We need a two-legged walking machine for our gait experiments. We'll build just one, for ourselves. Most of the time it will lie on its back on a bench, soles up, walking in the air with up to 0.3 kg of instruments on either sole. For contests it gets turned over and bolted to a castor carriage that another group is making. The carriage keeps it from tipping, so you don't have to solve balance, but one foot must be able to take the whole weight. The carriage bolts run in the walking direction through 8 mm holes, 465 and 480 mm either side of the centreline, in two rows 100 mm apart.

While a foot is down, I want its sole to travel at least 500 mm, level and straight to within 5 mm, both on the bench and under the machine's own weight. Then it should lift at least 80 mm on the way back. Walking speed should be 0.2 m/s or better, and it must steer. Keep it under 10 kg, no wider than 1.2 m, and no taller than 700 mm on its back, because the camera frame sits above that. It runs indoors on our 11.1 V lithium packs, for 20 minutes or more per charge. People will stand close to it, so the stop button has to be at least 80 mm clear of anything that moves, and letting the button out again must not restart the legs.

Cost matters moderately: a mid-priced machine, not a showpiece. Our own small metalworking shop will make it. There's no money for moulds or dies, we have nobody who can weld thin aluminium, and students will put it together with hand tools.

The designer's answer:

**What one foot has to carry**

Upright, one foot takes everything. I estimate 9.4 kg for the machine (9.15 kg of pieces, the rest leads, paint and the board's parts) and 0.3 kg of payload, which is 95 N. I design for that, 47.5 N on each end of the foot. On the bench the load is only the leg's own weight and the instruments, but the legs spend most of their running time there.

**A 600 mm stride from a 50 mm crank**

The obvious leg has a motor at the hip and another at the knee. At the front of the stride the ankle is 360 mm ahead of the hip, so the hip motor would need 95 N × 0.36 m = 34 N m. That means four strong motors, with cables across moving joints. A linkage needs one motor per leg and draws the straight line by itself.

A Chebyshev linkage gives a straight run of about four crank lengths in half a turn. Used directly for the brief's 500 mm, it needs a 125 mm crank, and its return path bows about 110 mm away from the crank. A sole on it would dig in instead of lifting.

So I keep the linkage small (crank 50, ground 100, rocker 125, coupler 250) and enlarge its motion three times with a pantograph of a 375 mm thigh and a 360 mm shin. Its hip lies on the other side of the path from the crank, so the bow becomes lift. The ankle runs 600 mm, straight to about 1.5 mm, then lifts 135 mm. With the cranks half a turn apart, one foot is always down.

**Level soles, held from both sides**

A second thigh and a second shin, 150 mm behind the first, make two parallelograms that keep the sole level without an ankle drive.

Carrying the foot only from the driven outer side would save half the thighs and shins. But the middle of the foot is 145 mm from the outer shins, and 95 N × 0.145 m = 14 N m would twist the ankle pins. I therefore repeat thighs and shins on the inner side. They follow through the foot and through a brace between the rear thighs.

**Links in planes 30 mm apart**

Links are 15 × 30 mm tube in 6061-T6. If the knee passes all 95 N across the driven thigh, the bending at its pivot, 250 mm away, is 24 N m, or about 27 MPa. Even tripled at a hole's edge, that is a third of the 240 MPa yield. Strength allows large lightening holes, and a 1.2 mm wall where links only follow. Driven links have 1.5 mm.

A 30 mm step leaves 15 mm between tubes for a pin's collar, a bush flange and 0.1 mm of end play. Pins are hard-anodised 7075 in greased bronze bushes: 8 mm at hips, knees and ankles, 12 mm from crank to pantograph, where I estimate up to 570 N.

The swinging foot passes over the tower that carries the crank. Its ankle pins sit 8 mm off the tube's middle, which leaves 11 mm above the chain. On the middle line only 3 mm would remain.

**Ten newton metres at the crank**

In stance the path is nearly flat, so weight asks little torque. If a foot lands on the steepest part of its path, the sole moves 0.18 m per radian: 95 N × 0.18 = 17 N m. The return swing asks about 6 N m, an estimate still to be tested.

A gear motor on the crank axis would be simplest, but the inner shins sweep through that space at the front of the stride. The motor sits 192.5 mm lower. A 27:1 planetary, a 103:17 spur pair and a 2:1 chain give 327:1. About 0.9 N m at the gearbox becomes 10 N m rated at 80°/s, with 16.7 N m peak.

- **Chain:** the peak pull is 16.7 N m / 24.3 mm = 690 N, about a fifth of an 04C chain's strength.
- **Crank shaft:** 570 N acting 62 mm outside the outer bearing gives 35 N m, or 360 MPa in a 10 mm shaft. That would yield 6061, so the shafts are quenched and tempered 42CrMo4. The hub's dowel hole weakens the shaft further; the 26 mm hub around it shares the bending. Each turn reverses the stress, so fatigue at that hole and at the shaft's step must be worked out before release, and the shaft end thickened if it falls short.
- **Crank bearings:** the outer 6900 carries 570 N × 153/91 = 0.96 kN from the pin. Chain pull can bring it to about 1.3 kN, a little above its static rating, so a larger bearing must be drawn, with cup and shaft to suit.

Motor, gears and countershaft form a cassette of two 3 mm plates on four pillars. It slides ±2 mm in slots of the tower's uprights to tension the chain. Eight screws at 2.5 kN, with friction of 0.15, hold 3 kN against the 690 N pull.

**A bolted frame that doesn't crush its tubes**

Two 1,000 mm rails with 2 mm walls lie on eight ties and carry two towers. The rails have 8 mm holes at the carriage's positions.

Since welding is out, the frame's tubes are joined with M4 screws. Where tubes cross, sleeve nuts reach the far wall. Where they butt, barrel nuts sit inside the tube. Turned pilots locate the rails, ties, bearers and uprights.

**Making one of it**

Tubes are sawn, drilled on the mill and painted, so their features are straight holes and, in the uprights, short slots. Pins, bushes, nuts, pillars, shafts and hubs are turned. The gear plates are laser-cut, then bored in one set-up so that their bearings line up. Gears are hobbed: a stainless pinion on an acetal wheel. The tray and switch panel are laser-cut 5052 sheet, the panel bent once. Motors, chain, bearings, sensors, switches and battery are bought.

**Power, leads and the stop**

The 2.5 Ah pack and the control board lie on a tray between the inner thighs. Motors and crank angle sensors sit on the frame, so no cable crosses a joint. Leads run in clips down the uprights and along the rear rail.

The stop button drops a relay and disables both gate drivers. Only the start button pulls the relay in again. Both are on a panel outside the left hip, its face 100 mm beyond the outermost moving screw head.

**Assembly and service**

Bushes and pins are pressed into their links first. Then come the rails on six of their ties, the towers with their cassettes, and the linkage, stacked outward from the tower. The two outermost ties go on once the outer thighs are in place. The foot is screwed together between the shins, and the electrics go in last. Each leg is turned by hand through a full stride before power. The chain is tensioned from outside the tower.

**Check against the brief**

- **Stance travel 500 mm, level:** met on the bench by geometry, 600 mm. How level the sole stays under full weight has to be worked out with the deeper rails and ties, then tested.
- **Straight within 5 mm:** on the bench about 1.5 mm by geometry, play to be tested. Under full weight it is missed: the slender rails and ties let the sole give an estimated 10 to 40 mm, so the other foot lands early. The drive is sized for that, but before release the rails and ties must be made of deeper tube that keeps the loaded sole within 5 mm. Rails 40 mm deep would alone add 0.5 kg, while the machine and its payload, 9.7 kg with the slender tubes, must come below about 9.4 kg for the drive. So the depth of rails and ties has to be worked out together with the weight to be taken off elsewhere. The model still has the slender ones.
- **Lift 80 mm:** met, 135 mm, or 95 mm after the worst estimated sag.
- **Speed 0.2 m/s:** met, 600 mm in 2.25 s = 0.27 m/s.
- **Steering:** by unequal crank speeds; to be tested with the carriage. They take the cranks out of their half-turn, so how the controller keeps one foot down has to be worked out first.
- **Payload 0.3 kg:** to be tested; the estimate is 6 N m, against 10 N m rated.
- **Whole weight on one foot:** missed if the foot lands on the steepest part of its path, where 95 N asks 17 N m and the peak is 16.7 N m. Only below about 9.4 kg in all does the peak suffice there. With the estimated sag a landing asks about 10 N m, which is to be tested. The crank's outer bearing works a little above its static rating until the larger one is in, and the shaft's fatigue strength is still open.
- **Under 10 kg:** 9.4 kg estimated with the present rails and ties, which leaves 0.6 kg under this limit; to be weighed with the deeper ones.
- **Width 1.2 m:** met, 1,009 mm over the stop button.
- **Height 700 mm:** met, 625 mm with the present ties; the deeper ones may add up to 75 mm.
- **11.1 V, 20 minutes:** met, 2.5 Ah / 5.1 A = 29 minutes with both motors at rated current. That is for the bought pack; whether the buyer's own match its capacity, size and XT30 plug is still to be asked.
- **Carriage holes:** met, 8 mm at 465 and 480 mm either side, in rails 100 mm apart.
- **Stop button:** met, 100 mm clear and no restart on release.
- **No moulds, dies or welding:** met.
- **Hand tools:** to be tested. Screws, nuts and dowels need only keys, spanners, screwdrivers and a hammer, but pins, bushes and bearings must be pressed in with a bench vice. The shop must do that before the students get the parts.
- **Mid-priced:** not costed; bought parts and shop hours have yet to be added up. The many turned pins and bushes take much of the labour.

The crank's outer bearings and the dowelled shaft ends are the first places to inspect for wear.

design.py (build123d, millimetres) builds the pieces and their assembly, and ends with product, the parts list, where each made piece names the folder of its shop programs. Part 1 of 2:

FILE: design.py
"""Two-legged linkage walker of drilled aluminium tube, lying on its hip frame with its soles up.

Each leg is a Chebyshev straight-line linkage that moves a 3:1 pantograph; doubled thighs and shins keep the sole level.
X runs along the rails, Y is the way it walks. A link lies along its own X, with its pivots along its own Z.
"""

from collections import defaultdict, namedtuple
from math import acos, asin, atan2, cos, degrees, pi, radians, sin, sqrt, tan

from build123d import *


# Stock tube and its holes
TUBE = 15
LINK_WIDTH = 30
WALL, RAIL_WALL, THIN_WALL = 1.5, 2, 1.2  # the thin wall is for the links that only follow
FRAME_HOLE, FRAME_PITCH = 8, 15
LINK_HOLE, LINK_PITCH, SHIN_PITCH = 20, 25, 24
SMALL_HOLE = 14
LEAD_IN = 0.3
M3_CLEAR, M4_CLEAR = 3.4, 4.3
M3_ACCESS, M4_ACCESS = 6.5, 7.5  # the head passes the near wall and bears on the far one
SCREW_PAIR = (-9.5, 9.5)  # the two screws of a butt joint in link tube

# Planes of the links, from the middle outward
PLANE_STEP = 30
INNER_SHIN_X, OUTER_SHIN_X = 85, 375
INNER_THIGH_X, OUTER_THIGH_X = INNER_SHIN_X - PLANE_STEP, OUTER_SHIN_X - PLANE_STEP
INNER_KNEE_X, OUTER_KNEE_X = INNER_THIGH_X - PLANE_STEP, OUTER_THIGH_X - PLANE_STEP
COUPLER_X = OUTER_KNEE_X - PLANE_STEP
CRANK_X = COUPLER_X - PLANE_STEP
INNER_FOOT_X, OUTER_FOOT_X = INNER_SHIN_X + PLANE_STEP, OUTER_THIGH_X
INNER_TOWER_X, OUTER_TOWER_X = 135, 220

# Hip frame
RAIL_LENGTH = 1000
RAIL_YS = (0, 100)
RAIL_Z = 1.5 * TUBE
DECK_Z = 2 * TUBE
TIE_ENDS = (-15, 385)
TIE_XS = (INNER_KNEE_X, INNER_SHIN_X, OUTER_KNEE_X, OUTER_SHIN_X)
BEARER_ENDS = (155, 360)
BEARER_SCREWS = (205, 350)
PANEL_SCREWS = (290, BEARER_SCREWS[1])
RAIL_PAD_D, RAIL_PAD_BORE = 18, 8  # the tower's screws come out through the bore

# Linkage, between pivots
CRANK = 50
GROUND = 2 * CRANK
ROCKER = 2.5 * CRANK
COUPLER = 2 * ROCKER
THIGH, SHIN = 375, 360
MAGNIFY = 3
SHORT_LINK = SHIN / MAGNIFY
THIGH_PIVOT = THIGH / MAGNIFY
LIFT_LINK = THIGH - THIGH_PIVOT
KNEE_LINK = 150
CRANK_Y, CRANK_Z = 50, 412.5
HIP_Y = 170
HIP_YS = (HIP_Y, HIP_Y + KNEE_LINK)
CRANK_ANGLES = {"left": -19, "right": 50}  # from +Y toward +Z

# Tube left beyond the pivots
LINK_END, HUB_END, HIP_END, KNEE_END, KNEE_LINK_END = 18, 25, 15, 25, 28
BRACE_AT = 250
BRACE_LENGTH = OUTER_THIGH_X - INNER_THIGH_X - TUBE

# Foot
FOOT_WIDTH = OUTER_FOOT_X - INNER_FOOT_X + TUBE
FOOT_SIDE_ENDS = (-30, KNEE_LINK + 30)
ANKLE_DROP = 8  # the ankle pins lie off the tube's middle, so that the foot clears the chain and the shins clear the floor
SOLE_PAD_D, SOLE_PAD_HEIGHT = 8, 9
SOLE_PAD_STEM, SOLE_PAD_BARB = 4, 2.3
PAYLOAD = 0.3

# Tower
UPRIGHT_LENGTH = CRANK_Z - LINK_WIDTH / 2 - DECK_Z
TOP_BEAM_ENDS = (-40, 210)
CROSS_BEAM_YS = (-15, 185)
CROSS_BEAM_LENGTH = OUTER_TOWER_X - INNER_TOWER_X - TUBE
SHAFT_YS = (CRANK_Y, CRANK_Y + GROUND)

# Gear cassette: two plates on four pillars, which slide down the uprights as one to tension the chain
PLATE, PLATE_MARGIN, PLATE_CORNER = 3, 10, 4
PLATE_WIDTH = RAIL_YS[1] + TUBE
WINDOW, WINDOW_Y, WINDOW_CORNER = (36, 62), 31, 12
MOTOR_NOSE = (40, 22)  # the motor plate's width at its lower end, and how far that lies below the motor
PILLAR_D, PILLAR_SPIGOT_D, PILLAR_Z = 8, 6, 35
PILLAR_LENGTH = CROSS_BEAM_LENGTH - 2 * PLATE
PILLARS = [(y - CRANK_Y, z) for y in RAIL_YS for z in (-PILLAR_Z, PILLAR_Z)]
PLATE_SCREW, PLATE_SCREW_HEAD, PLATE_SCREW_ACCESS = 12, 9.4, 9.8
TENSION_TRAVEL = 4

# Butt and lap joints; their M4 screws are tightened to 2 N m, which gives 2.5 kN
BARREL_D, BARREL_AT, BARREL_PLAY = 10, 11, 0.1
BARREL_HEAD_D, BARREL_HEAD, BARREL_SLOT = 12, 2, (1.5, 1.2)  # the head sets the threads at their depth, and the slot lies along them
SLEEVE_D, SLEEVE_PLAY, SLEEVE_FLATS, SLEEVE_HEAD = 7, 0.05, 10, 3
PILOT_D, PILOT = 5.5, 1.2  # at each joint of the frame a turned pilot enters a reamed hole in the other tube
PLUG_LENGTH, PLUG_PLAY, PLUG_BORE = 5.8, 0.25, 4.1  # the pilot of an upright stands on a plug in its bore
DRAW = 0.2  # what a screw clamps stands this much proud of the spigot or sleeve inside
SLEEVE_LENGTH, RAIL_SLEEVE_LENGTH = TUBE - WALL, TUBE - RAIL_WALL
FRAME_SCREW = 16
BRACE_SCREW = 16  # headed like the plate screws: its flange carries the thigh's thin wall across the bore of the brace

# Pivots: hard-anodised journals in greased bronze bushes. Pins and bushes are pressed into both walls of their tubes, in retaining compound.
Pivot = namedtuple("Pivot", "d collar bush flange thread pitch screw")
LIGHT = Pivot(d=8, collar=12, bush=10, flange=14, thread=5, pitch=0.8, screw=10)  # hips, knees and ankles: 295 N and 6.3 N m
HEAVY = Pivot(d=12, collar=16, bush=14, flange=18, thread=6, pitch=1, screw=12)  # from crank to pantograph: 570 N and 11 N m
GRIP, RUNNING_PLAY, SLIP_PLAY, END_PLAY = 0.03, 0.1, 0.02, 0.1  # the bush's grip and the journal's coat take up 0.05 of the running play
BUSH_FLANGE, BUSH_PROUD, SPACER_PLAY = 1, 0.5, 0.1
COLLAR = PLANE_STEP - TUBE - BUSH_FLANGE - END_PLAY
PIN_REACH = PLANE_STEP + BUSH_PROUD + END_PLAY
HIP_PIN_REACH = 2 * PLANE_STEP + 4
SPIGOT = TUBE + 0.3  # longer than the widest tube, so that its screw seats on the pin and dents no wall
KNEE_SPACER = COLLAR - BUSH_PROUD - END_PLAY
HIP_SPACER = COLLAR + BUSH_FLANGE - BUSH_PROUD - END_PLAY

# Shafts and bearings
SHAFT_D, SHAFT_BODY_D, SHAFT_STEP_D = 10, 12, 13.5
SHAFT_BEARING = (SHAFT_D, 22, 6)  # 6900
SHAFT_FLOAT = 0.3  # takes up the tolerance of the sawn cross beams
COUNTER_D, COUNTER_BODY_D, COUNTER_COLLAR_D, COUNTER_JOURNAL = 8, 10, 13, 6
COUNTER_BEARING, BEARING_FLANGE_D, BEARING_FLANGE = (COUNTER_D, 16, 5), 18, 1.1  # F688
BEARING_GRIP = 0.01  # M7 seats
COUNTER_SEAT = COUNTER_BEARING[1] - BEARING_GRIP
CUP_D, CUP_PLAY, CUP_FLANGE_D, CUP_FLANGE, CUP_LIP, CUP_LIP_D, CUP_MOUTH_D = 26, 0.04, 30, 1.5, 1.5, 20, 22.6  # set in retaining compound
SHAFT_START = INNER_TOWER_X - TUBE / 2
SHAFT_SHOULDER = CUP_LIP + SHAFT_BEARING[2]
TOWER_WIDTH = OUTER_TOWER_X - INNER_TOWER_X + TUBE
SHAFT_LENGTH = CRANK_X + TUBE / 2 + 1 - SHAFT_START
MOTOR_X = INNER_TOWER_X + TUBE / 2
COUNTER_START = MOTOR_X + PLATE + BEARING_FLANGE - COUNTER_JOURNAL
COUNTER_LENGTH = CROSS_BEAM_LENGTH - 2 * (PLATE + BEARING_FLANGE - COUNTER_JOURNAL)
HUB_D, HUB_LENGTH, HUB_PIN_AT, HUB_CIRCLE, HUB_THREAD = 26, 19, 9, 20, 8
HUB_X = CRANK_X - TUBE / 2 - HUB_LENGTH
HUB_NOSE_D, HUB_NOSE = 13, HUB_X - (OUTER_TOWER_X + TUBE / 2 - CUP_LIP)  # stops on the outer bearing's inner ring
HUB_SCREWS = [(HUB_CIRCLE / 2 * cos(radians(a)), HUB_CIRCLE / 2 * sin(radians(a))) for a in range(45, 360, 90)]
LARGE_DOWEL, SMALL_DOWEL, DOWEL_LEAD_IN = 4, 3, 0.5
DRIVE_DOWELS = [(way * HUB_CIRCLE / 2, 0) for way in (-1, 1)]  # carry the torque from hub to crank
DRIVE_DOWEL_LENGTH, DRIVE_DOWEL_HOLE, DRIVE_DOWEL_CLEAR = 8, 7.5, 3.1
MAGNET, MAGNET_PLAY, MAGNET_SEAT, MAGNET_GAP = (6, 3), 0.1, 0.5, 1  # magnetised across, and standing out of the steel shaft
SENSOR_SIZE, SENSOR_EAR, SENSOR_SCREWS, SENSOR_PILOT = (24, 22, 8), 3, (-17, 17), 2.3

# Gearing: planetary 27:1, spur 103:17, chain 2:1
MOTOR_D, GEARBOX_D, GEARBOX_LENGTH, MOTOR_LENGTH = 37, 36, 26, 80
MOTOR_PILOT, MOTOR_CIRCLE, MOTOR_SHAFT, MOTOR_FLAT = (22, 2), 28, (8, 22), 3.5  # 36 mm planetary flange
MOTOR_SCREWS = [(MOTOR_CIRCLE / 2 * cos(radians(a)), MOTOR_CIRCLE / 2 * sin(radians(a))) for a in range(45, 360, 90)]
MOTOR_TAB, MOTOR_TAB_Y, MOTOR_CAP = 6, 12, 5
MODULE, PRESSURE_ANGLE, BACKLASH = 1, 20, 0.08
PINION_TEETH, PINION_FACE, PINION_HUB_D, PINION_HUB, PINION_X = 17, 11, 14, 8, 146
SET_SCREW_D, SET_SCREW = 3, 4
WHEEL_TEETH, WHEEL_FACE, WHEEL_HUB_D, WHEEL_HUB, WHEEL_X = 103, 10, 28, 10, 154.5
WHEEL_HOLE, WHEEL_HOLE_CIRCLE, WHEEL_HOLES = 26, 64, 6
CHAIN_PITCH, CHAIN_ROLLER, CHAIN_INSIDE, CHAIN_PLATE, CHAIN_HEIGHT, CHAIN_LINKS = 6.35, 3.3, 3.2, 0.75, 5.8, 60  # ISO 04C
TOOTH_WIDTH, SEAT_RADIUS, FLANK_ANGLE, SPROCKET_X, SPROCKET_HUB, SPROCKET_PIN_AT = 2.8, 1.72, 32, 178, 11, 9  # for ISO 04C chain
LARGE_TEETH, LARGE_TIP_D, LARGE_HUB_D = 24, 52, 22
SMALL_TEETH, SMALL_TIP_D, SMALL_HUB_D = 12, 27.5, 16
SPROCKET_HOLE, SPROCKET_HOLE_CIRCLE, SPROCKET_HOLES = 7, 33, 6
CHAIN_CENTRES = 132.5
GEAR_CENTRES = MODULE * (PINION_TEETH + WHEEL_TEETH) / 2
COUNTER_Z = CRANK_Z - CHAIN_CENTRES
MOTOR_Z = COUNTER_Z - GEAR_CENTRES

# Electrics, on a tray between the inner thighs
TRAY, TRAY_WIDTH, TRAY_ENDS, TRAY_HOLE = 2, 2 * INNER_KNEE_X + TUBE, (122, BEARER_ENDS[1]), 7.5
TRAY_SLEEVE_LENGTH = SLEEVE_LENGTH + TRAY - DRAW
BATTERY, BATTERY_Y = (56, 70, 20), 308
STRAP_WIDTH, STRAP, STRAP_SLOT = 20, 1.2, (22, 3)
STRAP_YS = tuple(BATTERY_Y + way * (BATTERY[1] + STRAP_SLOT[1]) / 2 for way in (-1, 1))
BOARD, BOARD_CORNER, BOARD_Y, BOARD_HOLE = (64, 120, 1.6), 3, 185, 3.2
BOARD_SCREWS = [(x, y) for x in (-27, 27) for y in (-55, 55)]
TRAY_WINDOWS, TRAY_WINDOW_WIDTH = ((BOARD_Y, 104), (BATTERY_Y, 52)), 32  # the middle and length of each
STANDOFF_D, STANDOFF = 4.2, 10
BOARD_Z = DECK_Z + STANDOFF
# No plug fits a socket of another kind: XT30, JST VH 3-way and 2-way, JST XH 4-way and 3-way
Socket = namedtuple("Socket", "size poles pitch hole")
SOCKET_KINDS = {"Battery": Socket((10.2, 5.2, 10.7), 2, 5, 1.8), "Switch": Socket((12, 8.5, 9.5), 3, 3.96, 1.7), "Power": Socket((8, 8.5, 9.5), 2, 3.96, 1.7),
                "Stop": Socket((12.4, 5.8, 7), 4, 2.5, 0.95), "Sensor": Socket((10, 5.8, 7), 3, 2.5, 0.95)}
SOCKET_WALL, PLUG_PROUD = 0.8, 4
SOCKETS = {"battery": ("Battery", 4.5, 52), "switch": ("Switch", 12, 28), "stop": ("Stop", 21, -2), "left motor": ("Power", -16, -25),
           "right motor": ("Power", 16, -25), "left sensor": ("Sensor", -8, -54), "right sensor": ("Sensor", 8, -54)}

# Switch panel, on the outer side of the left hip; it faces outward, 100 mm beyond the last moving link
PANEL_WIDTH, PANEL_REACH, PANEL_HEIGHT, PANEL_BEND, PANEL_Z = 80, 115, 44, 2, 27
PANEL_Y = sum(PANEL_SCREWS) / 2
STOP_AT, STOP_D, START_AT, START_D, BUTTON_PLAY = 22, 16, -5, 12, 0.2
SWITCH_AT, SWITCH_HOLE = -27, (13, 19.2)  # for a 19 x 13 rocker

# Leads and their clips
FEED_WIRE, MOTOR_WIRE, STOP_WIRE, SENSOR_CABLE = 2.6, 2.2, 1.4, 3
CLIP, CLIP_BASE, CLIP_WAY, CLIP_WALL = 15, 3, (10, 5), 1.2
CLIP_ZS, CLIP_XS = (85, 160, 265, 350), (100, 50)  # down each inner rear upright, and along the top of the rear rail
PANEL_CLIP_XS, BEARER_CLIP_Y, PANEL_CLIP = (-45, -150, -255, -360), 215, (-405, 288)  # behind the rear rail, beside the outer bearer and on the panel
LEAD_RISE_X = 25  # where the leads leave the rail for the board
MOTOR_TIE_X, MOTOR_TIE = 76, (3.6, 1)  # relieves the motor's tabs
SPARE_CLIPS = [(0, RAIL_YS[0]), (400, RAIL_YS[1])]


def row(first, last, pitch, clear_of=(), by=9):
    """Stations at an even pitch, less those that come near another hole."""
    stations = (first + k * pitch for k in range(round((last - first) / pitch) + 1))
    return [x for x in stations if all(abs(x - other) >= by for other in clear_of)]


def both_sides(values):
    return sorted(way * v for v in values for way in (-1, 1))


def barrels(ends):
    return (ends[0] + BARREL_AT, ends[1] - BARREL_AT)


def pairs(stations):
    return [(x, y) for x in stations for y in SCREW_PAIR]


# Ends and rows of holes of each tube
RAIL_ENDS = (-RAIL_LENGTH / 2, RAIL_LENGTH / 2)
RAIL_SLEEVES = both_sides(TIE_XS)
RAIL_SCREWS = both_sides((INNER_TOWER_X, OUTER_TOWER_X))
RAIL_HOLES = row(-480, 480, FRAME_PITCH, RAIL_SLEEVES + RAIL_SCREWS)
BEARER_SLEEVES = sorted({*BEARER_SCREWS, *PANEL_SCREWS})
TIE_SCREWS = [*RAIL_YS, *BEARER_SLEEVES]
TIE_HOLES = row(FRAME_PITCH, 375, FRAME_PITCH, TIE_SCREWS)
BEARER_HOLES = row(HIP_YS[0], HIP_YS[1], FRAME_PITCH, [*HIP_YS, *BEARER_SLEEVES])
UPRIGHT_ENDS = (0, UPRIGHT_LENGTH)
UPRIGHT_SLOTS = [COUNTER_Z + z - DECK_Z for z in (-PILLAR_Z, PILLAR_Z)]
UPRIGHT_HOLES = row(BARREL_AT + FRAME_PITCH, UPRIGHT_LENGTH - BARREL_AT - FRAME_PITCH, FRAME_PITCH, UPRIGHT_SLOTS, by=13)
TOP_BEAM_HOLES = (17, 83, 120)
TOP_BEAM_PILOTS = [CRANK_Y + y for y in SENSOR_SCREWS]
CROSS_BEAM_ENDS = (-CROSS_BEAM_LENGTH / 2, CROSS_BEAM_LENGTH / 2)
CROSS_BEAM_HOLES = (-11, 11)
CRANK_ENDS = (-HUB_END, CRANK + LINK_END)
CRANK_HOLES = (28,)
ROCKER_ENDS = (-HUB_END, ROCKER + LINK_END)
ROCKER_HOLES = row(LINK_PITCH, ROCKER - LINK_PITCH, LINK_PITCH)
COUPLER_ENDS = (-LINK_END, COUPLER + LINK_END)
COUPLER_HOLES = row(0, COUPLER, LINK_PITCH, (0, ROCKER, COUPLER))
SHORT_LINK_ENDS = (-LINK_END, SHORT_LINK + LINK_END)
SHORT_LINK_HOLES = row(SHIN_PITCH, SHORT_LINK - SHIN_PITCH, SHIN_PITCH)
LIFT_LINK_ENDS = (-LINK_END, LIFT_LINK + KNEE_END)
LIFT_LINK_HOLES = row(LINK_PITCH, LIFT_LINK - LINK_PITCH, LINK_PITCH)
THIGH_ENDS = (-HIP_END, THIGH + KNEE_END)
THIGH_BUSHES = (0, THIGH)
FRONT_THIGH_HOLES = row(0, THIGH, LINK_PITCH, THIGH_BUSHES)
DRIVEN_THIGH_HOLES = row(0, THIGH, LINK_PITCH, THIGH_BUSHES + (THIGH_PIVOT,))
REAR_THIGH_HOLES = row(0, THIGH, LINK_PITCH, THIGH_BUSHES + (BRACE_AT,))
BRACE_ENDS = (-BRACE_LENGTH / 2, BRACE_LENGTH / 2)
BRACE_HOLES = row(-7.5 * FRAME_PITCH, 7.5 * FRAME_PITCH, FRAME_PITCH)
KNEE_LINK_ENDS = (-KNEE_LINK_END, KNEE_LINK + KNEE_LINK_END)
KNEE_LINK_PINS = (0, KNEE_LINK)
KNEE_LINK_HOLES = row(0, KNEE_LINK, LINK_PITCH, KNEE_LINK_PINS)
SHIN_ENDS = (-KNEE_END, SHIN + KNEE_END)
SHIN_BUSHES = (0, SHIN)
SHIN_HOLES = row(0, SHIN, SHIN_PITCH, SHIN_BUSHES)
DRIVEN_SHIN_HOLES = row(0, SHIN, SHIN_PITCH, SHIN_BUSHES + (SHORT_LINK,))
FOOT_SIDE_PINS = [(x, -ANKLE_DROP) for x in KNEE_LINK_PINS]
FOOT_END_ENDS = (-FOOT_WIDTH / 2, FOOT_WIDTH / 2)
FOOT_END_SCREWS = both_sides([(FOOT_WIDTH - TUBE) / 2])
FOOT_END_HOLES = row(-3.5 * LINK_PITCH, 3.5 * LINK_PITCH, LINK_PITCH)


# ---------------------------------------------------------------- features of tubes

TOP = Plane.XY.offset(TUBE / 2)
BOTTOM = Plane(origin=(0, 0, -TUBE / 2), x_dir=(1, 0, 0), z_dir=(0, 0, -1))
SIDE = Plane(origin=(0, TUBE / 2, 0), x_dir=(1, 0, 0), z_dir=(0, 1, 0))
EDGE = SIDE.offset((LINK_WIDTH - TUBE) / 2)


def spots(stations):
    return [s if isinstance(s, tuple) else (s, 0) for s in stations]


def tube(width, ends, wall=WALL):
    with BuildSketch(Plane.YZ.offset(ends[0])) as section:
        Rectangle(width, TUBE)
        Rectangle(width - 2 * wall, TUBE - 2 * wall, mode=Mode.SUBTRACT)
    extrude(section.sketch, amount=ends[1] - ends[0])


def holes(face, stations, d):
    with Locations(face), Locations(*spots(stations)):
        Hole(d / 2, 2 * LINK_WIDTH)


def wall_holes(face, stations, d):
    with Locations(face), Locations(*spots(stations)):
        Hole(d / 2, 2 * WALL)


def wall_slots(face, stations, width):
    with BuildSketch(face) as slots, Locations(*spots(stations)):
        SlotCenterToCenter(TENSION_TRAVEL, width)
    extrude(slots.sketch, amount=-2 * WALL, mode=Mode.SUBTRACT)


def seats(face, stations, d):
    """Reamed in line through both walls, with a lead-in on each."""
    far = Plane(origin=face.origin - face.z_dir * TUBE, x_dir=face.x_dir, z_dir=-face.z_dir)
    for plane, flip in ((face, 1), (far, -1)):
        with Locations(plane), Locations(*[(x, flip * y) for x, y in spots(stations)]):
            CounterSinkHole(d / 2, d / 2 + LEAD_IN, TUBE / 2, counter_sink_angle=90)


def screw_seats(face, stations, mouth=M4_ACCESS, d=M4_CLEAR):
    """A wide hole in the near wall, a clearance hole in the far one."""
    with Locations(face), Locations(*spots(stations)):
        CounterBoreHole(d / 2, mouth / 2, 2 * WALL, 2 * LINK_WIDTH)


# ---------------------------------------------------------------- hip frame and towers

def make_rail():
    with BuildPart() as rail:
        tube(TUBE, RAIL_ENDS, RAIL_WALL)
        holes(SIDE, RAIL_HOLES, FRAME_HOLE)
        screw_seats(TOP, RAIL_SLEEVES, SLEEVE_D, PILOT_D)
        screw_seats(BOTTOM, RAIL_SCREWS, M4_ACCESS, PILOT_D)
    return rail.part


def make_tie():
    with BuildPart() as tie:
        tube(TUBE, TIE_ENDS)
        holes(SIDE, TIE_HOLES, FRAME_HOLE)
        screw_seats(BOTTOM, TIE_SCREWS, M4_ACCESS, PILOT_D)
    return tie.part


def make_hip_bearer():
    with BuildPart() as bearer:
        tube(TUBE, BEARER_ENDS)
        holes(SIDE, BEARER_HOLES, FRAME_HOLE)
        seats(SIDE, HIP_YS, LIGHT.d)
        screw_seats(TOP, BEARER_SLEEVES, SLEEVE_D, PILOT_D)
    return bearer.part


def make_upright():
    with BuildPart() as upright:
        tube(TUBE, UPRIGHT_ENDS)
        holes(SIDE, UPRIGHT_HOLES, FRAME_HOLE)
        holes(SIDE, barrels(UPRIGHT_ENDS), BARREL_D)
        wall_slots(TOP, UPRIGHT_SLOTS, PLATE_SCREW_ACCESS)
        wall_slots(BOTTOM, UPRIGHT_SLOTS, M4_CLEAR)
    return upright.part


def make_right_top_beam():
    with BuildPart() as beam:
        tube(LINK_WIDTH, TOP_BEAM_ENDS)
        holes(TOP, TOP_BEAM_HOLES, SMALL_HOLE)
        seats(TOP, SHAFT_YS, CUP_D)
        screw_seats(TOP, pairs(CROSS_BEAM_YS))
        screw_seats(EDGE, RAIL_YS, M4_ACCESS, PILOT_D)
        wall_holes(TOP, TOP_BEAM_PILOTS, SENSOR_PILOT)
    return beam.part


def make_left_top_beam():
    with BuildPart() as beam:
        add(mirror(make_right_top_beam(), Plane.XY, mode=Mode.PRIVATE))
    return beam.part


def make_cross_beam():
    with BuildPart() as beam:
        tube(LINK_WIDTH, CROSS_BEAM_ENDS)
        holes(TOP, CROSS_BEAM_HOLES, LINK_HOLE)
        holes(EDGE, barrels(CROSS_BEAM_ENDS), BARREL_D)
    return beam.part


def plate_blank(nose=()):
    """The outline and windows of a gear plate, about the countershaft; nose is the right half of its lower end."""
    half = [(PLATE_WIDTH / 2, way * (PILLAR_Z + PLATE_MARGIN)) for way in (-1, 1)]
    with BuildSketch() as blank:
        Polygon(*nose, *half, *[(-x, y) for x, y in [*nose, *half][::-1]], align=None)
        fillet(blank.vertices(), PLATE_CORNER)
        with Locations((-WINDOW_Y, 0), (WINDOW_Y, 0)):
            RectangleRounded(*WINDOW, WINDOW_CORNER, mode=Mode.SUBTRACT)
    return blank.sketch


def motor_plate_blank():
    return plate_blank([(MOTOR_NOSE[0] / 2, -GEAR_CENTRES - MOTOR_NOSE[1])])


def plate_seats():
    """Cut in one set-up, so that the pillars bring the two bearings into line."""
    with Locations((0, 0, PLATE)):
        CounterSinkHole(COUNTER_SEAT / 2, COUNTER_SEAT / 2 + LEAD_IN, counter_sink_angle=90)
        with Locations(*PILLARS):
            CounterSinkHole(PILLAR_SPIGOT_D / 2, PILLAR_SPIGOT_D / 2 + LEAD_IN, counter_sink_angle=90)


MOTOR_SEAT = MOTOR_PILOT[0] + 0.02


def make_motor_plate():
    with BuildPart() as plate:
        extrude(motor_plate_blank(), amount=PLATE)
        plate_seats()
        with Locations((0, -GEAR_CENTRES, PLATE)):
            Hole(MOTOR_SEAT / 2)
            with Locations(*MOTOR_SCREWS):
                Hole(M3_CLEAR / 2)
    return plate.part


def make_bearing_plate():
    with BuildPart() as plate:
        extrude(plate_blank(), amount=PLATE)
        plate_seats()
    return plate.part


# ---------------------------------------------------------------- links

def make_crank():
    with BuildPart() as crank:
        tube(LINK_WIDTH, CRANK_ENDS)
        holes(TOP, CRANK_HOLES, LINK_HOLE)
        seats(TOP, [0], SHAFT_D)
        seats(TOP, [CRANK], HEAVY.d)
        screw_seats(TOP, HUB_SCREWS, M3_ACCESS, M3_CLEAR)
        wall_holes(BOTTOM, DRIVE_DOWELS, DRIVE_DOWEL_CLEAR)
    return crank.part


def make_rocker():
    with BuildPart() as rocker:
        tube(LINK_WIDTH, ROCKER_ENDS)
        holes(TOP, ROCKER_HOLES, LINK_HOLE)
        seats(TOP, [0], SHAFT_D)
        seats(TOP, [ROCKER], HEAVY.d)
        screw_seats(TOP, HUB_SCREWS, M3_ACCESS, M3_CLEAR)
    return rocker.part


def make_coupler():
    with BuildPart() as coupler:
        tube(LINK_WIDTH, COUPLER_ENDS)
        holes(TOP, COUPLER_HOLES, LINK_HOLE)
        seats(TOP, [0, ROCKER], HEAVY.bush)
        seats(TOP, [COUPLER], HEAVY.d)
    return coupler.part


def make_short_link():
    with BuildPart() as link:
        tube(LINK_WIDTH, SHORT_LINK_ENDS)
        holes(TOP, SHORT_LINK_HOLES, LINK_HOLE)
        seats(TOP, [0], HEAVY.d)
        seats(TOP, [SHORT_LINK], HEAVY.bush)
    return link.part


def make_lift_link():
    with BuildPart() as link:
        tube(LINK_WIDTH, LIFT_LINK_ENDS)
        holes(TOP, LIFT_LINK_HOLES, LINK_HOLE)
        seats(TOP, [0], HEAVY.bush)
        seats(TOP, [LIFT_LINK], HEAVY.d)
    return link.part


def make_driven_thigh():
    with BuildPart() as thigh:
        tube(LINK_WIDTH, THIGH_ENDS)
        holes(TOP, DRIVEN_THIGH_HOLES, LINK_HOLE)
        seats(TOP, THIGH_BUSHES, LIGHT.bush)
        seats(TOP, [THIGH_PIVOT], HEAVY.bush)
    return thigh.part


def make_front_thigh():
    with BuildPart() as thigh:
        tube(LINK_WIDTH, THIGH_ENDS, THIN_WALL)
        holes(TOP, FRONT_THIGH_HOLES, LINK_HOLE)
        seats(TOP, THIGH_BUSHES, LIGHT.bush)
    return thigh.part


def make_rear_thigh():
    with BuildPart() as thigh:
        tube(LINK_WIDTH, THIGH_ENDS, THIN_WALL)
        holes(TOP, REAR_THIGH_HOLES, LINK_HOLE)
        seats(TOP, THIGH_BUSHES, LIGHT.bush)
        screw_seats(TOP, [BRACE_AT], PLATE_SCREW_ACCESS)
    return thigh.part


def make_thigh_brace():
    with BuildPart() as brace:
        tube(TUBE, BRACE_ENDS)
        holes(TOP, BRACE_HOLES, FRAME_HOLE)
        holes(TOP, barrels(BRACE_ENDS), BARREL_D)
    return brace.part


def make_knee_link():
    with BuildPart() as link:
        tube(LINK_WIDTH, KNEE_LINK_ENDS, THIN_WALL)
        holes(TOP, KNEE_LINK_HOLES, LINK_HOLE)
        seats(TOP, KNEE_LINK_PINS, LIGHT.d)
    return link.part


def make_driven_shin():
    with BuildPart() as shin:
        tube(LINK_WIDTH, SHIN_ENDS)
        holes(TOP, DRIVEN_SHIN_HOLES, LINK_HOLE)
        seats(TOP, SHIN_BUSHES, LIGHT.bush)
        seats(TOP, [SHORT_LINK], HEAVY.bush)
    return shin.part


def make_shin():
    with BuildPart() as shin:
        tube(LINK_WIDTH, SHIN_ENDS, THIN_WALL)
        holes(TOP, SHIN_HOLES, LINK_HOLE)
        seats(TOP, SHIN_BUSHES, LIGHT.bush)
    return shin.part


def make_foot_side():
    with BuildPart() as side:
        tube(LINK_WIDTH, FOOT_SIDE_ENDS)
        holes(TOP, KNEE_LINK_HOLES, LINK_HOLE)
        seats(TOP, FOOT_SIDE_PINS, LIGHT.d)
        holes(EDGE, barrels(FOOT_SIDE_ENDS), BARREL_D)
    return side.part


def make_foot_end():
    with BuildPart() as end:
        tube(LINK_WIDTH, FOOT_END_ENDS)
        holes(TOP, FOOT_END_HOLES, LINK_HOLE)
        screw_seats(TOP, pairs(FOOT_END_SCREWS))
        wall_holes(EDGE, FOOT_END_SCREWS, SOLE_PAD_STEM)
    return end.part


# ---------------------------------------------------------------- turned pieces, as outlines of (radius, z)

def turned(outside, inside=None):
    with BuildSketch(Plane.XZ) as half:
        with BuildLine():
            Polyline(*outside, *(inside or [(0, outside[0][1]), (0, outside[-1][1])])[::-1], close=True)
        make_face()
    revolve(half.sketch, Axis.Z)


def band(d, z0, z1, start=0.0, end=0.0):
    """A stretch of one diameter, with chamfers at its ends; negative ones open a bore."""
    r = d / 2
    return [(r - start, z0)] * bool(start) + [(r, z0 + abs(start)), (r, z1 - abs(end))] + [(r - end, z1)] * bool(end)


def bore(d, z0, z1):
    return band(d, z0, z1, -LEAD_IN, -LEAD_IN)


def pin_outline(pivot, reach, end=LEAD_IN):
    """The spigot for the link that holds the pin, the collar, and the journal for the links that swing on it."""
    return band(pivot.d + GRIP, -SPIGOT, 0, start=0.5) + band(pivot.collar, 0, COLLAR, LEAD_IN, LEAD_IN) + band(pivot.d - RUNNING_PLAY, COLLAR, reach, end=end)


def bush_outline(pivot):
    return band(pivot.flange, -BUSH_FLANGE, 0) + band(pivot.bush + GRIP, 0, TUBE + BUSH_PROUD, end=LEAD_IN), bore(pivot.d, -BUSH_FLANGE, TUBE + BUSH_PROUD)


def shaft_outline(body):
    """The journals on each side of the body, and the seat of hub and link."""
    hub_seat = TOWER_WIDTH - CUP_LIP
    return band(SHAFT_D, 0, SHAFT_BODY[0], start=0.5) + body + band(SHAFT_D, SHAFT_BODY[1], hub_seat - 1) + band(SHAFT_D - SLIP_PLAY, hub_seat, SHAFT_LENGTH, end=0.5)


def barrel_outline(length):
    return band(BARREL_D - BARREL_PLAY, -length / 2, length / 2, start=0.5) + band(BARREL_HEAD_D, length / 2, length / 2 + BARREL_HEAD, end=LEAD_IN)


def sleeve_outline(length, wall):
    return band(PILOT_D - SLEEVE_PLAY, -length - wall - PILOT, -length, start=LEAD_IN) + band(SLEEVE_D - SLEEVE_PLAY, -length, 0)


def thread(male, d, pitch, start, end):
    return {"male": male, "d": d, "pitch": pitch, "from": list(start), "to": list(end)}


def ring(d, inside, length):
    return band(d, 0, length, LEAD_IN, LEAD_IN), bore(inside, 0, length)


def geared(tip_d, face, hub_d, hub, inside):
    return band(tip_d, 0, face, LEAD_IN, LEAD_IN) + band(hub_d, face, face + hub, end=0.5), bore(inside, 0, face + hub)


PIVOT_PIN = pin_outline(LIGHT, PIN_REACH)
LONG_PIN = pin_outline(LIGHT, PIN_REACH + PLANE_STEP)
HIP_PIN = pin_outline(LIGHT, HIP_PIN_REACH, end=0.5)
DRIVE_PIN = pin_outline(HEAVY, PIN_REACH)
TRACER_PIN = pin_outline(HEAVY, PIN_REACH + PLANE_STEP)
BUSH, DRIVE_BUSH = bush_outline(LIGHT), bush_outline(HEAVY)
KNEE_SPACER_RING = ring(LIGHT.collar, LIGHT.d + SPACER_PLAY, KNEE_SPACER)
HIP_SPACER_RING = ring(LIGHT.collar, LIGHT.d + SPACER_PLAY, HIP_SPACER)
TRACER_SPACER_RING = ring(HEAVY.collar, HEAVY.d + SPACER_PLAY, KNEE_SPACER)
SLEEVE, RAIL_SLEEVE, TRAY_SLEEVE = sleeve_outline(SLEEVE_LENGTH, WALL), sleeve_outline(RAIL_SLEEVE_LENGTH, RAIL_WALL), sleeve_outline(TRAY_SLEEVE_LENGTH, WALL)
BARREL, LONG_BARREL = barrel_outline(TUBE), barrel_outline(LINK_WIDTH)
PILOT_PLUG = (band(PILOT_D - SLEEVE_PLAY, -PILOT, 0, start=LEAD_IN) + band(TUBE - 2 * WALL - PLUG_PLAY, 0, PLUG_LENGTH, end=1), band(PLUG_BORE, -PILOT, PLUG_LENGTH))
PILLAR = (band(PILLAR_SPIGOT_D - SLIP_PLAY, DRAW - PLATE, 0, start=LEAD_IN) + band(PILLAR_D, 0, PILLAR_LENGTH)
          + band(PILLAR_SPIGOT_D - SLIP_PLAY, PILLAR_LENGTH, PILLAR_LENGTH + PLATE - DRAW, end=LEAD_IN))
CUP_SEAT = TUBE - SHAFT_SHOULDER
CUP = (band(CUP_FLANGE_D, -CUP_FLANGE, 0, start=LEAD_IN) + band(CUP_D - CUP_PLAY, 0, TUBE - DRAW, end=0.5),
       band(CUP_MOUTH_D, -CUP_FLANGE, CUP_SEAT - 1, start=-0.5) + band(SHAFT_BEARING[1] - BEARING_GRIP, CUP_SEAT - 0.5, TUBE - CUP_LIP) + band(CUP_LIP_D, TUBE - CUP_LIP, TUBE - DRAW))
SHAFT_BODY = (SHAFT_SHOULDER + SHAFT_FLOAT, TOWER_WIDTH - SHAFT_SHOULDER)
SPROCKET_SHOULDER = SPROCKET_X - SHAFT_START
ROCKER_SHAFT = shaft_outline(band(SHAFT_BODY_D - SLIP_PLAY, *SHAFT_BODY, LEAD_IN, LEAD_IN))
CRANK_SHAFT = shaft_outline(band(SHAFT_STEP_D, SHAFT_BODY[0], SPROCKET_SHOULDER, start=0.5) + band(SHAFT_BODY_D - SLIP_PLAY, SPROCKET_SHOULDER, SHAFT_BODY[1], end=LEAD_IN))
COUNTER_COLLAR = (WHEEL_X + WHEEL_FACE + WHEEL_HUB - COUNTER_START, SPROCKET_X - COUNTER_START)  # wheel and sprocket stop on it
COUNTER_BODY_END = COUNTER_LENGTH - COUNTER_JOURNAL - SHAFT_FLOAT
COUNTERSHAFT = (band(COUNTER_D, 0, COUNTER_JOURNAL, start=0.5) + band(COUNTER_BODY_D - SLIP_PLAY, COUNTER_JOURNAL, COUNTER_COLLAR[0], start=LEAD_IN)
                + band(COUNTER_COLLAR_D, *COUNTER_COLLAR) + band(COUNTER_BODY_D - SLIP_PLAY, COUNTER_COLLAR[1], COUNTER_BODY_END, end=LEAD_IN)
                + band(COUNTER_D, COUNTER_BODY_END, COUNTER_LENGTH, end=0.5))
HUB = band(HUB_NOSE_D, -HUB_NOSE, 0) + band(HUB_D, 0, HUB_LENGTH, LEAD_IN, LEAD_IN), bore(SHAFT_D, -HUB_NOSE, HUB_LENGTH)
PINION = geared(MODULE * (PINION_TEETH + 2), PINION_FACE, PINION_HUB_D, PINION_HUB, MOTOR_SHAFT[0])
WHEEL = geared(MODULE * (WHEEL_TEETH + 2), WHEEL_FACE, WHEEL_HUB_D, WHEEL_HUB, COUNTER_BODY_D)
LARGE_SPROCKET = geared(LARGE_TIP_D, TOOTH_WIDTH, LARGE_HUB_D, SPROCKET_HUB, SHAFT_BODY_D)
SMALL_SPROCKET = geared(SMALL_TIP_D, TOOTH_WIDTH, SMALL_HUB_D, SPROCKET_HUB, COUNTER_BODY_D)
SET_SCREW_AT = PINION_FACE + PINION_HUB / 2

# Holes for spring dowels: the place along the piece, the piece's diameter there, and the dowel's
HUB_PIN = (HUB_PIN_AT, HUB_D, LARGE_DOWEL)
WHEEL_PIN = (WHEEL_FACE + WHEEL_HUB / 2, WHEEL_HUB_D, LARGE_DOWEL)
LARGE_SPROCKET_PIN = (SPROCKET_PIN_AT, LARGE_HUB_D, LARGE_DOWEL)
SMALL_SPROCKET_PIN = (SPROCKET_PIN_AT, SMALL_HUB_D, SMALL_DOWEL)
ROCKER_SHAFT_PINS = [(HUB_X + HUB_PIN_AT - SHAFT_START, SHAFT_D, LARGE_DOWEL)]
CRANK_SHAFT_PINS = [(SPROCKET_SHOULDER + SPROCKET_PIN_AT, SHAFT_BODY_D, LARGE_DOWEL)] + ROCKER_SHAFT_PINS
COUNTER_PINS = [(WHEEL_X + WHEEL_PIN[0] - COUNTER_START, COUNTER_BODY_D, LARGE_DOWEL), (COUNTER_COLLAR[1] + SPROCKET_PIN_AT, COUNTER_BODY_D, SMALL_DOWEL)]


def pin_holes(*pins):
    """Drilled across, with a lead-in where the dowel enters."""
    for at, across, d in pins:
        with Locations(Plane.XZ.offset(across / 2)), Locations((0, at)):
            CounterSinkHole(d / 2, d / 2 + DOWEL_LEAD_IN, across + 1, counter_sink_angle=90)


def thread_depths(pitch, screw):
    """How deep a blind hole for that screw is tapped, and drilled."""
    return round(screw + 2 * pitch, 1), round(screw + 3.6 * pitch, 1)


def tapped_ends(outline, d, pitch, screw, ends=2):
    tapped, drilled = thread_depths(pitch, screw)
    for end in (Plane.YX.offset(-outline[0][1]), Plane.XY.offset(outline[-1][1]))[:ends]:
        with Locations(end):
            CounterSinkHole(d / 2, d / 2 + 0.2, tapped, counter_sink_angle=90)
            Hole((d - pitch) / 2, drilled)


def tapped_pin(outline, pivot, ends=2):
    with BuildPart() as pin:
        turned(outline)
        tapped_ends(outline, pivot.thread, pivot.pitch, pivot.screw, ends)
    return pin.part


def make_pivot_pin():
    return tapped_pin(PIVOT_PIN, LIGHT)


def make_long_pin():
    return tapped_pin(LONG_PIN, LIGHT)


def make_hip_pin():
    return tapped_pin(HIP_PIN, LIGHT, ends=1)


def make_drive_pin():
    return tapped_pin(DRIVE_PIN, HEAVY)


def make_tracer_pin():
    return tapped_pin(TRACER_PIN, HEAVY)


def make_pillar():
    with BuildPart() as pillar:
        turned(PILLAR)
        tapped_ends(PILLAR, 4, 0.7, PLATE_SCREW)
    return pillar.part


def hollow(outlines):
    with BuildPart() as piece:
        turned(*outlines)
    return piece.part


def make_bush():
    return hollow(BUSH)


def make_drive_bush():
    return hollow(DRIVE_BUSH)


def make_knee_spacer():
    return hollow(KNEE_SPACER_RING)


def make_hip_spacer():
    return hollow(HIP_SPACER_RING)


def make_tracer_spacer():
    return hollow(TRACER_SPACER_RING)


def make_pilot_plug():
    return hollow(PILOT_PLUG)


def sleeve_nut(outline):
    """A nut whose sleeve reaches the tube's far wall, so that the screw can't crush the tube, and whose pilot goes on into the tie."""
    with BuildPart() as nut:
        with BuildSketch():
            RegularPolygon(SLEEVE_FLATS / 2, 6, major_radius=False)
        extrude(amount=SLEEVE_HEAD)
        turned(outline)
        Hole(4 / 2)
    return nut.part


def make_sleeve_nut():
    return sleeve_nut(SLEEVE)


def make_rail_nut():
    return sleeve_nut(RAIL_SLEEVE)


def make_tray_nut():
    return sleeve_nut(TRAY_SLEEVE)


def barrel_nut(outline, threads):
    with BuildPart() as nut:
        turned(outline)
        with Locations(Plane.XZ), Locations(*[(0, z) for z in threads]):
            Hole(4 / 2)
        with Locations((0, 0, outline[-1][1])):
            Box(BARREL_SLOT[0], 2 * BARREL_HEAD_D, 2 * BARREL_SLOT[1], mode=Mode.SUBTRACT)
    return nut.part


def make_barrel_nut():
    return barrel_nut(BARREL, [0])


def make_long_barrel_nut():
    return barrel_nut(LONG_BARREL, SCREW_PAIR)


def make_bearing_cup():
    return hollow(CUP)


def make_crank_shaft():
    with BuildPart() as shaft:
        turned(CRANK_SHAFT)
        pin_holes(*CRANK_SHAFT_PINS)
        with Locations(Plane.YX):
            Hole((MAGNET[0] + MAGNET_PLAY) / 2, MAGNET_SEAT)
    return shaft.part


def make_rocker_shaft():
    with BuildPart() as shaft:
        turned(ROCKER_SHAFT)
        pin_holes(*ROCKER_SHAFT_PINS)
    return shaft.part


def make_countershaft():
    with BuildPart() as shaft:
        turned(COUNTERSHAFT)
        pin_holes(*COUNTER_PINS)
    return shaft.part


def make_hub():
    with BuildPart() as hub:
        turned(*HUB)
        pin_holes(HUB_PIN)
        with Locations((0, 0, HUB_LENGTH)), Locations(*HUB_SCREWS):
            Hole(3 / 2, HUB_THREAD + 0.7)
            Hole(2.5 / 2, HUB_THREAD + 1.5)
        with Locations((0, 0, HUB_LENGTH)), Locations(*DRIVE_DOWELS):
            Hole(SMALL_DOWEL / 2, DRIVE_DOWEL_HOLE)
    return hub.part


def polar(r, angle):
    return Vector(r * cos(angle), r * sin(angle))


def involute_gaps(teeth):
    """The gaps of a spur gear, with a tooth on +X."""
    pitch = MODULE * teeth / 2
    base, root, tip = pitch * cos(radians(PRESSURE_ANGLE)), pitch - 1.25 * MODULE, pitch + 1.05 * MODULE
    roll = lambda r: tan(acos(base / r)) - acos(base / r)
    half = lambda r: (pi * MODULE / 2 + BACKLASH) / (2 * pitch) + roll(r) - roll(pitch)
    low = max(base, root)
    with BuildSketch() as gap:
        with BuildLine():
            for way in (-1, 1):
                ThreePointArc(*[polar(r, way * half(r)) for r in (low, (low + tip) / 2, tip)])
                if low > root:
                    Line(polar(root, way * half(low)), polar(low, way * half(low)))
            ThreePointArc(*[polar(root, way * half(low)) for way in (-1, 0, 1)])
            ThreePointArc(*[polar(tip, way * half(tip)) for way in (-1, 0, 1)])
        make_face()
    with BuildSketch() as gaps:
        with PolarLocations(0, teeth, start_angle=180 / teeth):
            add(gap.sketch)
    return gaps.sketch


def make_pinion():
    with BuildPart() as pinion:
        turned(*PINION)
        extrude(involute_gaps(PINION_TEETH), amount=PINION_FACE, dir=(0, 0, 1), mode=Mode.SUBTRACT)
        with Locations(Plane.YZ.offset(PINION_HUB_D / 2)), Locations((0, SET_SCREW_AT)):
            Hole(SET_SCREW_D / 2, PINION_HUB_D / 2)
    return pinion.part


def make_gear_wheel():
    with BuildPart() as wheel:
        turned(*WHEEL)
        with PolarLocations(WHEEL_HOLE_CIRCLE / 2, WHEEL_HOLES):
            Hole(WHEEL_HOLE / 2)
        pin_holes(WHEEL_PIN)
        extrude(involute_gaps(WHEEL_TEETH), amount=WHEEL_FACE, dir=(0, 0, 1), mode=Mode.SUBTRACT)
    return wheel.part


def pitch_radius(teeth):
    return CHAIN_PITCH / 2 / sin(pi / teeth)


def seat_points(teeth, tip_d):
    """A chain seat on +X: its centre, the upper end of its arc, and the upper flank's end beyond the tip."""
    centre, flank = Vector(pitch_radius(teeth), 0), radians(FLANK_ANGLE)
    foot = centre + polar(SEAT_RADIUS, pi / 2 + flank)
    return centre, foot, foot + polar((tip_d / 2 - foot.X) / cos(flank), flank)


def chain_gaps(teeth, tip_d):
    centre, foot, top = seat_points(teeth, tip_d)
    with BuildSketch() as gap:
        with BuildLine():
            ThreePointArc(foot, centre - (SEAT_RADIUS, 0), (foot.X, -foot.Y))
            Polyline((foot.X, -foot.Y), (top.X, -top.Y), (top.X + 1, 0), top, foot)
        make_face()
    with BuildSketch() as gaps:
        with PolarLocations(0, teeth):
            add(gap.sketch)
    return gaps.sketch


def make_large_sprocket():
    with BuildPart() as sprocket:
        turned(*LARGE_SPROCKET)
        with PolarLocations(SPROCKET_HOLE_CIRCLE / 2, SPROCKET_HOLES):
            Hole(SPROCKET_HOLE / 2)
        pin_holes(LARGE_SPROCKET_PIN)
        extrude(chain_gaps(LARGE_TEETH, LARGE_TIP_D), amount=TOOTH_WIDTH, dir=(0, 0, 1), mode=Mode.SUBTRACT)
    return sprocket.part


def make_small_sprocket():
    with BuildPart() as sprocket:
        turned(*SMALL_SPROCKET)
        pin_holes(SMALL_SPROCKET_PIN)
        extrude(chain_gaps(SMALL_TEETH, SMALL_TIP_D), amount=TOOTH_WIDTH, dir=(0, 0, 1), mode=Mode.SUBTRACT)
    return sprocket.part


# ---------------------------------------------------------------- tray, panel and board

TRAY_NUTS = [(x, y) for x in both_sides([INNER_KNEE_X]) for y in BEARER_SCREWS]
TRAY_STANDOFFS = [(x, BOARD_Y + y) for x, y in BOARD_SCREWS]


def tray_blank():
    front, back = TRAY_ENDS
    with BuildSketch() as blank:
        with Locations((0, (front + back) / 2)):
            RectangleRounded(TRAY_WIDTH, back - front, PLATE_CORNER)
        for y, length in TRAY_WINDOWS:
            with Locations((0, y)):
                RectangleRounded(TRAY_WINDOW_WIDTH, length, PLATE_CORNER, mode=Mode.SUBTRACT)
        with Locations(*TRAY_NUTS):
            Circle(TRAY_HOLE / 2, mode=Mode.SUBTRACT)
        with Locations(*TRAY_STANDOFFS):
            Circle(STANDOFF_D / 2, mode=Mode.SUBTRACT)
        with Locations(*[(0, y) for y in STRAP_YS]):
            SlotCenterToCenter(*STRAP_SLOT, mode=Mode.SUBTRACT)
    return blank.sketch


def make_tray():
    with BuildPart() as tray:
        extrude(tray_blank(), amount=TRAY)
    return tray.part


def panel_screw_holes():
    with BuildSketch() as cuts, Locations(*[(y - PANEL_Y, 0) for y in PANEL_SCREWS]):
        Circle(TRAY_HOLE / 2)
    return cuts.sketch


def panel_holes():
    with BuildSketch() as cuts:
        for at, d in ((STOP_AT, STOP_D), (START_AT, START_D)):
            with Locations((at, PANEL_Z)):
                Circle((d + BUTTON_PLAY) / 2)
        with Locations((SWITCH_AT, PANEL_Z)):
            Rectangle(*SWITCH_HOLE)
    return cuts.sketch


def make_switch_panel():
    root, face = -TUBE / 2, PANEL_REACH
    with BuildPart() as panel:
        with BuildSketch(Plane.YZ) as section:
            Polygon((root, 0), (face, 0), (face, PANEL_HEIGHT), (face - TRAY, PANEL_HEIGHT), (face - TRAY, TRAY), (root, TRAY), align=None)
            for corner, radius in (((face, 0), PANEL_BEND + TRAY), ((face - TRAY, TRAY), PANEL_BEND)):
                fillet(section.vertices().sort_by_distance(corner)[0], radius)
        extrude(amount=PANEL_WIDTH / 2, both=True)
        fillet(panel.edges().filter_by(Axis.Y).group_by(Axis.Z)[-1], PLATE_CORNER)
        fillet(panel.edges().filter_by(Axis.Z).group_by(Axis.Y)[0], PLATE_CORNER)
        extrude(panel_screw_holes(), amount=TRAY, mode=Mode.SUBTRACT)
        extrude(Plane.XZ.offset(-face) * panel_holes(), amount=TRAY, mode=Mode.SUBTRACT)
    return panel.part


def make_control_board():
    with BuildPart() as board:
        with BuildSketch():
            RectangleRounded(*BOARD[:2], BOARD_CORNER)
            with Locations(*BOARD_SCREWS):
                Circle(BOARD_HOLE / 2, mode=Mode.SUBTRACT)
            for kind, x, y in SOCKETS.values():
                socket = SOCKET_KINDS[kind]
                with Locations((x, y)), GridLocations(socket.pitch, 0, socket.poles, 1):
                    Circle(socket.hole / 2, mode=Mode.SUBTRACT)
        extrude(amount=BOARD[2])
    return board.part


# ---------------------------------------------------------------- bought pieces

UP = (Align.CENTER, Align.CENTER, Align.MIN)
DOWN = (Align.CENTER, Align.CENTER, Align.MAX)

def hexagon(flats, z0, z1, mode=Mode.ADD):
    with BuildSketch(Plane.XY.offset(z0)) as outline:
        RegularPolygon(flats / 2, 6, major_radius=False)
    extrude(outline.sketch, amount=z1 - z0, mode=mode)


def make_cap_screw(d, length):
    head, key = {3: (5.5, 2.5), 4: (7, 3)}[d]
    with BuildPart() as screw:
        turned(band(d, -length, 0, start=0.12 * d) + band(head, 0, d, end=0.1 * d))
        hexagon(key, 0.45 * d, d, Mode.SUBTRACT)
    return screw.part


def make_set_screw():
    with BuildPart() as screw:
        turned(band(SET_SCREW_D, -SET_SCREW, 0, start=0.4))
        hexagon(1.5, -1.5, 0, Mode.SUBTRACT)
    return screw.part


def make_tapping_screw():
    with BuildPart() as screw:
        turned([(0.3, -9.5)] + band(2.9, -7.2, 0) + band(5.5, 0, 2.4, end=1))
        with Locations((0, 0, 2.4)):
            Box(3, 0.7, 1.2, align=DOWN, mode=Mode.SUBTRACT)
            Box(0.7, 3, 1.2, align=DOWN, mode=Mode.SUBTRACT)
    return screw.part


def make_flange_screw(pivot):
    flange, flats, head = {5: (11.8, 8, 5.4), 6: (14.2, 10, 6.6)}[pivot.thread]
    with BuildPart() as screw:
        turned(band(pivot.thread, -pivot.screw, 0, start=0.6) + band(flange, 0, 1.7, end=0.7))
        hexagon(flats, 1.7, head)
    return screw.part


def make_button_screw(length):
    with BuildPart() as screw:
        turned(band(4, -length, 0, start=0.5) + band(PLATE_SCREW_HEAD, 0, 0.8, end=0.2) + band(7, 0.8, 2.2, end=1.2))
        hexagon(2.5, 0.7, 2.2, Mode.SUBTRACT)
    return screw.part


def make_spring_dowel(pin):
    _, length, d = pin
    with BuildPart() as dowel:
        turned(band(d, 0, length, d / 10, d / 10), band(0.6 * d, 0, length))
        Box(d, d / 10, length, align=(Align.MIN, Align.CENTER, Align.MIN), mode=Mode.SUBTRACT)
    return dowel.part


def make_dowel(d, length):
    with BuildPart() as dowel:
        turned(band(d, 0, length, d / 10, d / 10))
    return dowel.part


def make_inner_ring(size):
    d, outside, width = size
    with BuildPart() as race:
        turned(band(d + 0.32 * (outside - d), 0, width), band(d, 0, width))
    return race.part


def make_outer_ring(size, flanged=False):
    d, outside, width = size
    start = BEARING_FLANGE if flanged else 0
    with BuildPart() as race:
        turned(band(BEARING_FLANGE_D, 0, start) * flanged + band(outside, start, width, LEAD_IN * (not flanged), LEAD_IN), band(d + 0.32 * (outside - d) + 0.1, 0, width))
    return race.part


def make_rail_pad():
    with BuildPart() as pad:
        turned([(RAIL_PAD_D / 2 - 1.5, -TUBE), (RAIL_PAD_D / 2, 0)], band(RAIL_PAD_BORE, -TUBE, 0))
    return pad.part


def make_sole_pad():
    with BuildPart() as pad:
        barb = [(SOLE_PAD_STEM / 2 - 0.5, -WALL - SOLE_PAD_BARB), (SOLE_PAD_STEM / 2 + 0.6, -WALL)]
        turned(barb + band(SOLE_PAD_STEM, -WALL, 0) + [(SOLE_PAD_D / 2, 0), (SOLE_PAD_D / 2 - 0.6, SOLE_PAD_HEIGHT)])
    return pad.part


def make_magnet():
    with BuildPart() as magnet:
        turned(band(MAGNET[0], 0, MAGNET[1], 0.15, 0.15))
    return magnet.part


def make_motor():
    seam = MOTOR_CAP - MOTOR_LENGTH  # of the end cap
    with BuildPart() as motor:
        turned(band(13, -MOTOR_LENGTH - 4, -MOTOR_LENGTH, start=1) + band(MOTOR_D, -MOTOR_LENGTH, seam, 1.5, 0.5) + band(MOTOR_D, seam + 0.3, -GEARBOX_LENGTH, 0.5, 0.8)
               + band(GEARBOX_D, -GEARBOX_LENGTH + 0.4, 0, end=0.5) + band(MOTOR_PILOT[0], 0, MOTOR_PILOT[1], end=LEAD_IN))
        with Locations((0, 0, MOTOR_PILOT[1])):
            Hole(MOTOR_SHAFT[0] / 2 + 0.02, 14)
        with Locations(*MOTOR_SCREWS):
            Hole(3 / 2, 7)
        with Locations((0, 0, -MOTOR_LENGTH)):
            with Locations((-MOTOR_TAB_Y, 0), (MOTOR_TAB_Y, 0)):
                Box(0.6, 4, MOTOR_TAB, align=DOWN)
            with Locations((0, -12), (0, 12)):
                Box(9, 3, 2, align=UP, mode=Mode.SUBTRACT)  # cooling slots
    return motor.part


def make_motor_shaft():
    d, length = MOTOR_SHAFT
    with BuildPart() as shaft:
        turned(band(d - SLIP_PLAY, MOTOR_PILOT[1] - 14, length, end=0.5))
        with Locations((MOTOR_FLAT, 0, length)):
            Box(d, d, length - 5, align=(Align.MIN, Align.CENTER, Align.MAX), mode=Mode.SUBTRACT)
    return shaft.part


def chain_rollers():
    """The middle of each roller about the crank shaft, counterclockwise, and the angle of one on the small sprocket."""
    large, small = pitch_radius(LARGE_TEETH), pitch_radius(SMALL_TEETH)
    lean, lower = asin((large - small) / CHAIN_CENTRES), Vector(0, -CHAIN_CENTRES)
    on_large, on_small = LARGE_TEETH * (0.5 + lean / pi), SMALL_TEETH * (0.5 - lean / pi)
    span = (CHAIN_LINKS - on_large - on_small) / 2
    rollers = []
    for k in range(CHAIN_LINKS):
        u = k + (radians(CRANK_ANGLES["left"]) + lean) * LARGE_TEETH / (2 * pi) % 1
        if u < on_large:
            rollers.append(polar(large, 2 * pi * u / LARGE_TEETH - lean))
        elif (u := u - on_large) < span:
            rollers.append(lower * (u / span) + polar(large + (small - large) * u / span, pi + lean))
        elif (u := u - span) < on_small:
            seated = pi + lean + 2 * pi * u / SMALL_TEETH
            rollers.append(lower + polar(small, seated))
        else:
            u = (u - on_small) / span
            rollers.append(lower * (1 - u) + polar(small + (large - small) * u, -lean))
    return rollers, degrees(seated)


def make_chain():
    rollers = chain_rollers()[0]
    links = [Location((a + b) / 2, degrees(atan2(b.Y - a.Y, b.X - a.X))) for a, b in zip(rollers, rollers[1:] + rollers[:1])]
    with BuildPart() as chain:
        for layer in (0, 1):
            for z in (CHAIN_INSIDE / 2 + layer * CHAIN_PLATE, -CHAIN_INSIDE / 2 - (layer + 1) * CHAIN_PLATE):
                with BuildSketch(Plane.XY.offset(z)), Locations(*links[layer::2]):
                    SlotCenterToCenter(CHAIN_PITCH, CHAIN_HEIGHT - 0.8 * layer)
                extrude(amount=CHAIN_PLATE)
        with Locations(*rollers):
            Cylinder(CHAIN_ROLLER / 2, CHAIN_INSIDE)
    return chain.part


def make_angle_sensor():
    with BuildPart() as sensor:
        with BuildSketch():
            SlotCenterToCenter(SENSOR_SCREWS[1] - SENSOR_SCREWS[0], 9)
        extrude(amount=SENSOR_EAR)
        with BuildSketch():
            RectangleRounded(*SENSOR_SIZE[:2], 3)
        extrude(amount=SENSOR_SIZE[2])
        Cylinder(8, MAGNET[1] - MAGNET_SEAT + MAGNET_GAP, align=UP, mode=Mode.SUBTRACT)
        with Locations(*spots(SENSOR_SCREWS)):
            Hole(3.2 / 2)
    return sensor.part


def make_battery():
    with BuildPart() as battery:
        Box(*BATTERY, align=UP)
        fillet(battery.edges().filter_by(Axis.Y), 8)
    return battery.part


def make_strap():
    with BuildPart() as strap:
        with BuildSketch(Plane.YZ), Locations((0, (BATTERY[2] + TRAY) / 2)):
            RectangleRounded(BATTERY[1] + 2 * STRAP, BATTERY[2] + TRAY + 2 * STRAP, STRAP)
            Rectangle(BATTERY[1], BATTERY[2] + TRAY, mode=Mode.SUBTRACT)
        extrude(amount=STRAP_WIDTH / 2, both=True)
    return strap.part


def make_standoff():
    with BuildPart() as standoff:
        turned(band(STANDOFF_D, 0, STANDOFF), band(3, 0, STANDOFF))
    return standoff.part


STOP_DEPTH, START_DEPTH, SWITCH_DEPTH, TAB_PITCH = 28, 20, 17, 7


def terminal_tabs(depth, length):
    with Locations((0, -TAB_PITCH / 2, -depth), (0, TAB_PITCH / 2, -depth)):
        Box(4.8, 0.8, length, align=UP)


def make_stop_button():
    with BuildPart() as button:
        turned(band(STOP_D - 1.5, 6 - STOP_DEPTH, -10) + band(STOP_D, -10, 0) + band(21, 0, 4) + band(14, 4, 10) + band(26, 10, 19))
        fillet(button.edges().sort_by(Axis.Z)[-1], 5)
        terminal_tabs(STOP_DEPTH, 6)
    return button.part


def make_start_button():
    with BuildPart() as button:
        turned(band(START_D - 1, 6 - START_DEPTH, -10) + band(START_D, -10, 0) + band(14, 0, 2, end=0.5) + band(9, 2, 4, end=0.5))
        terminal_tabs(START_DEPTH, 6)
    return button.part
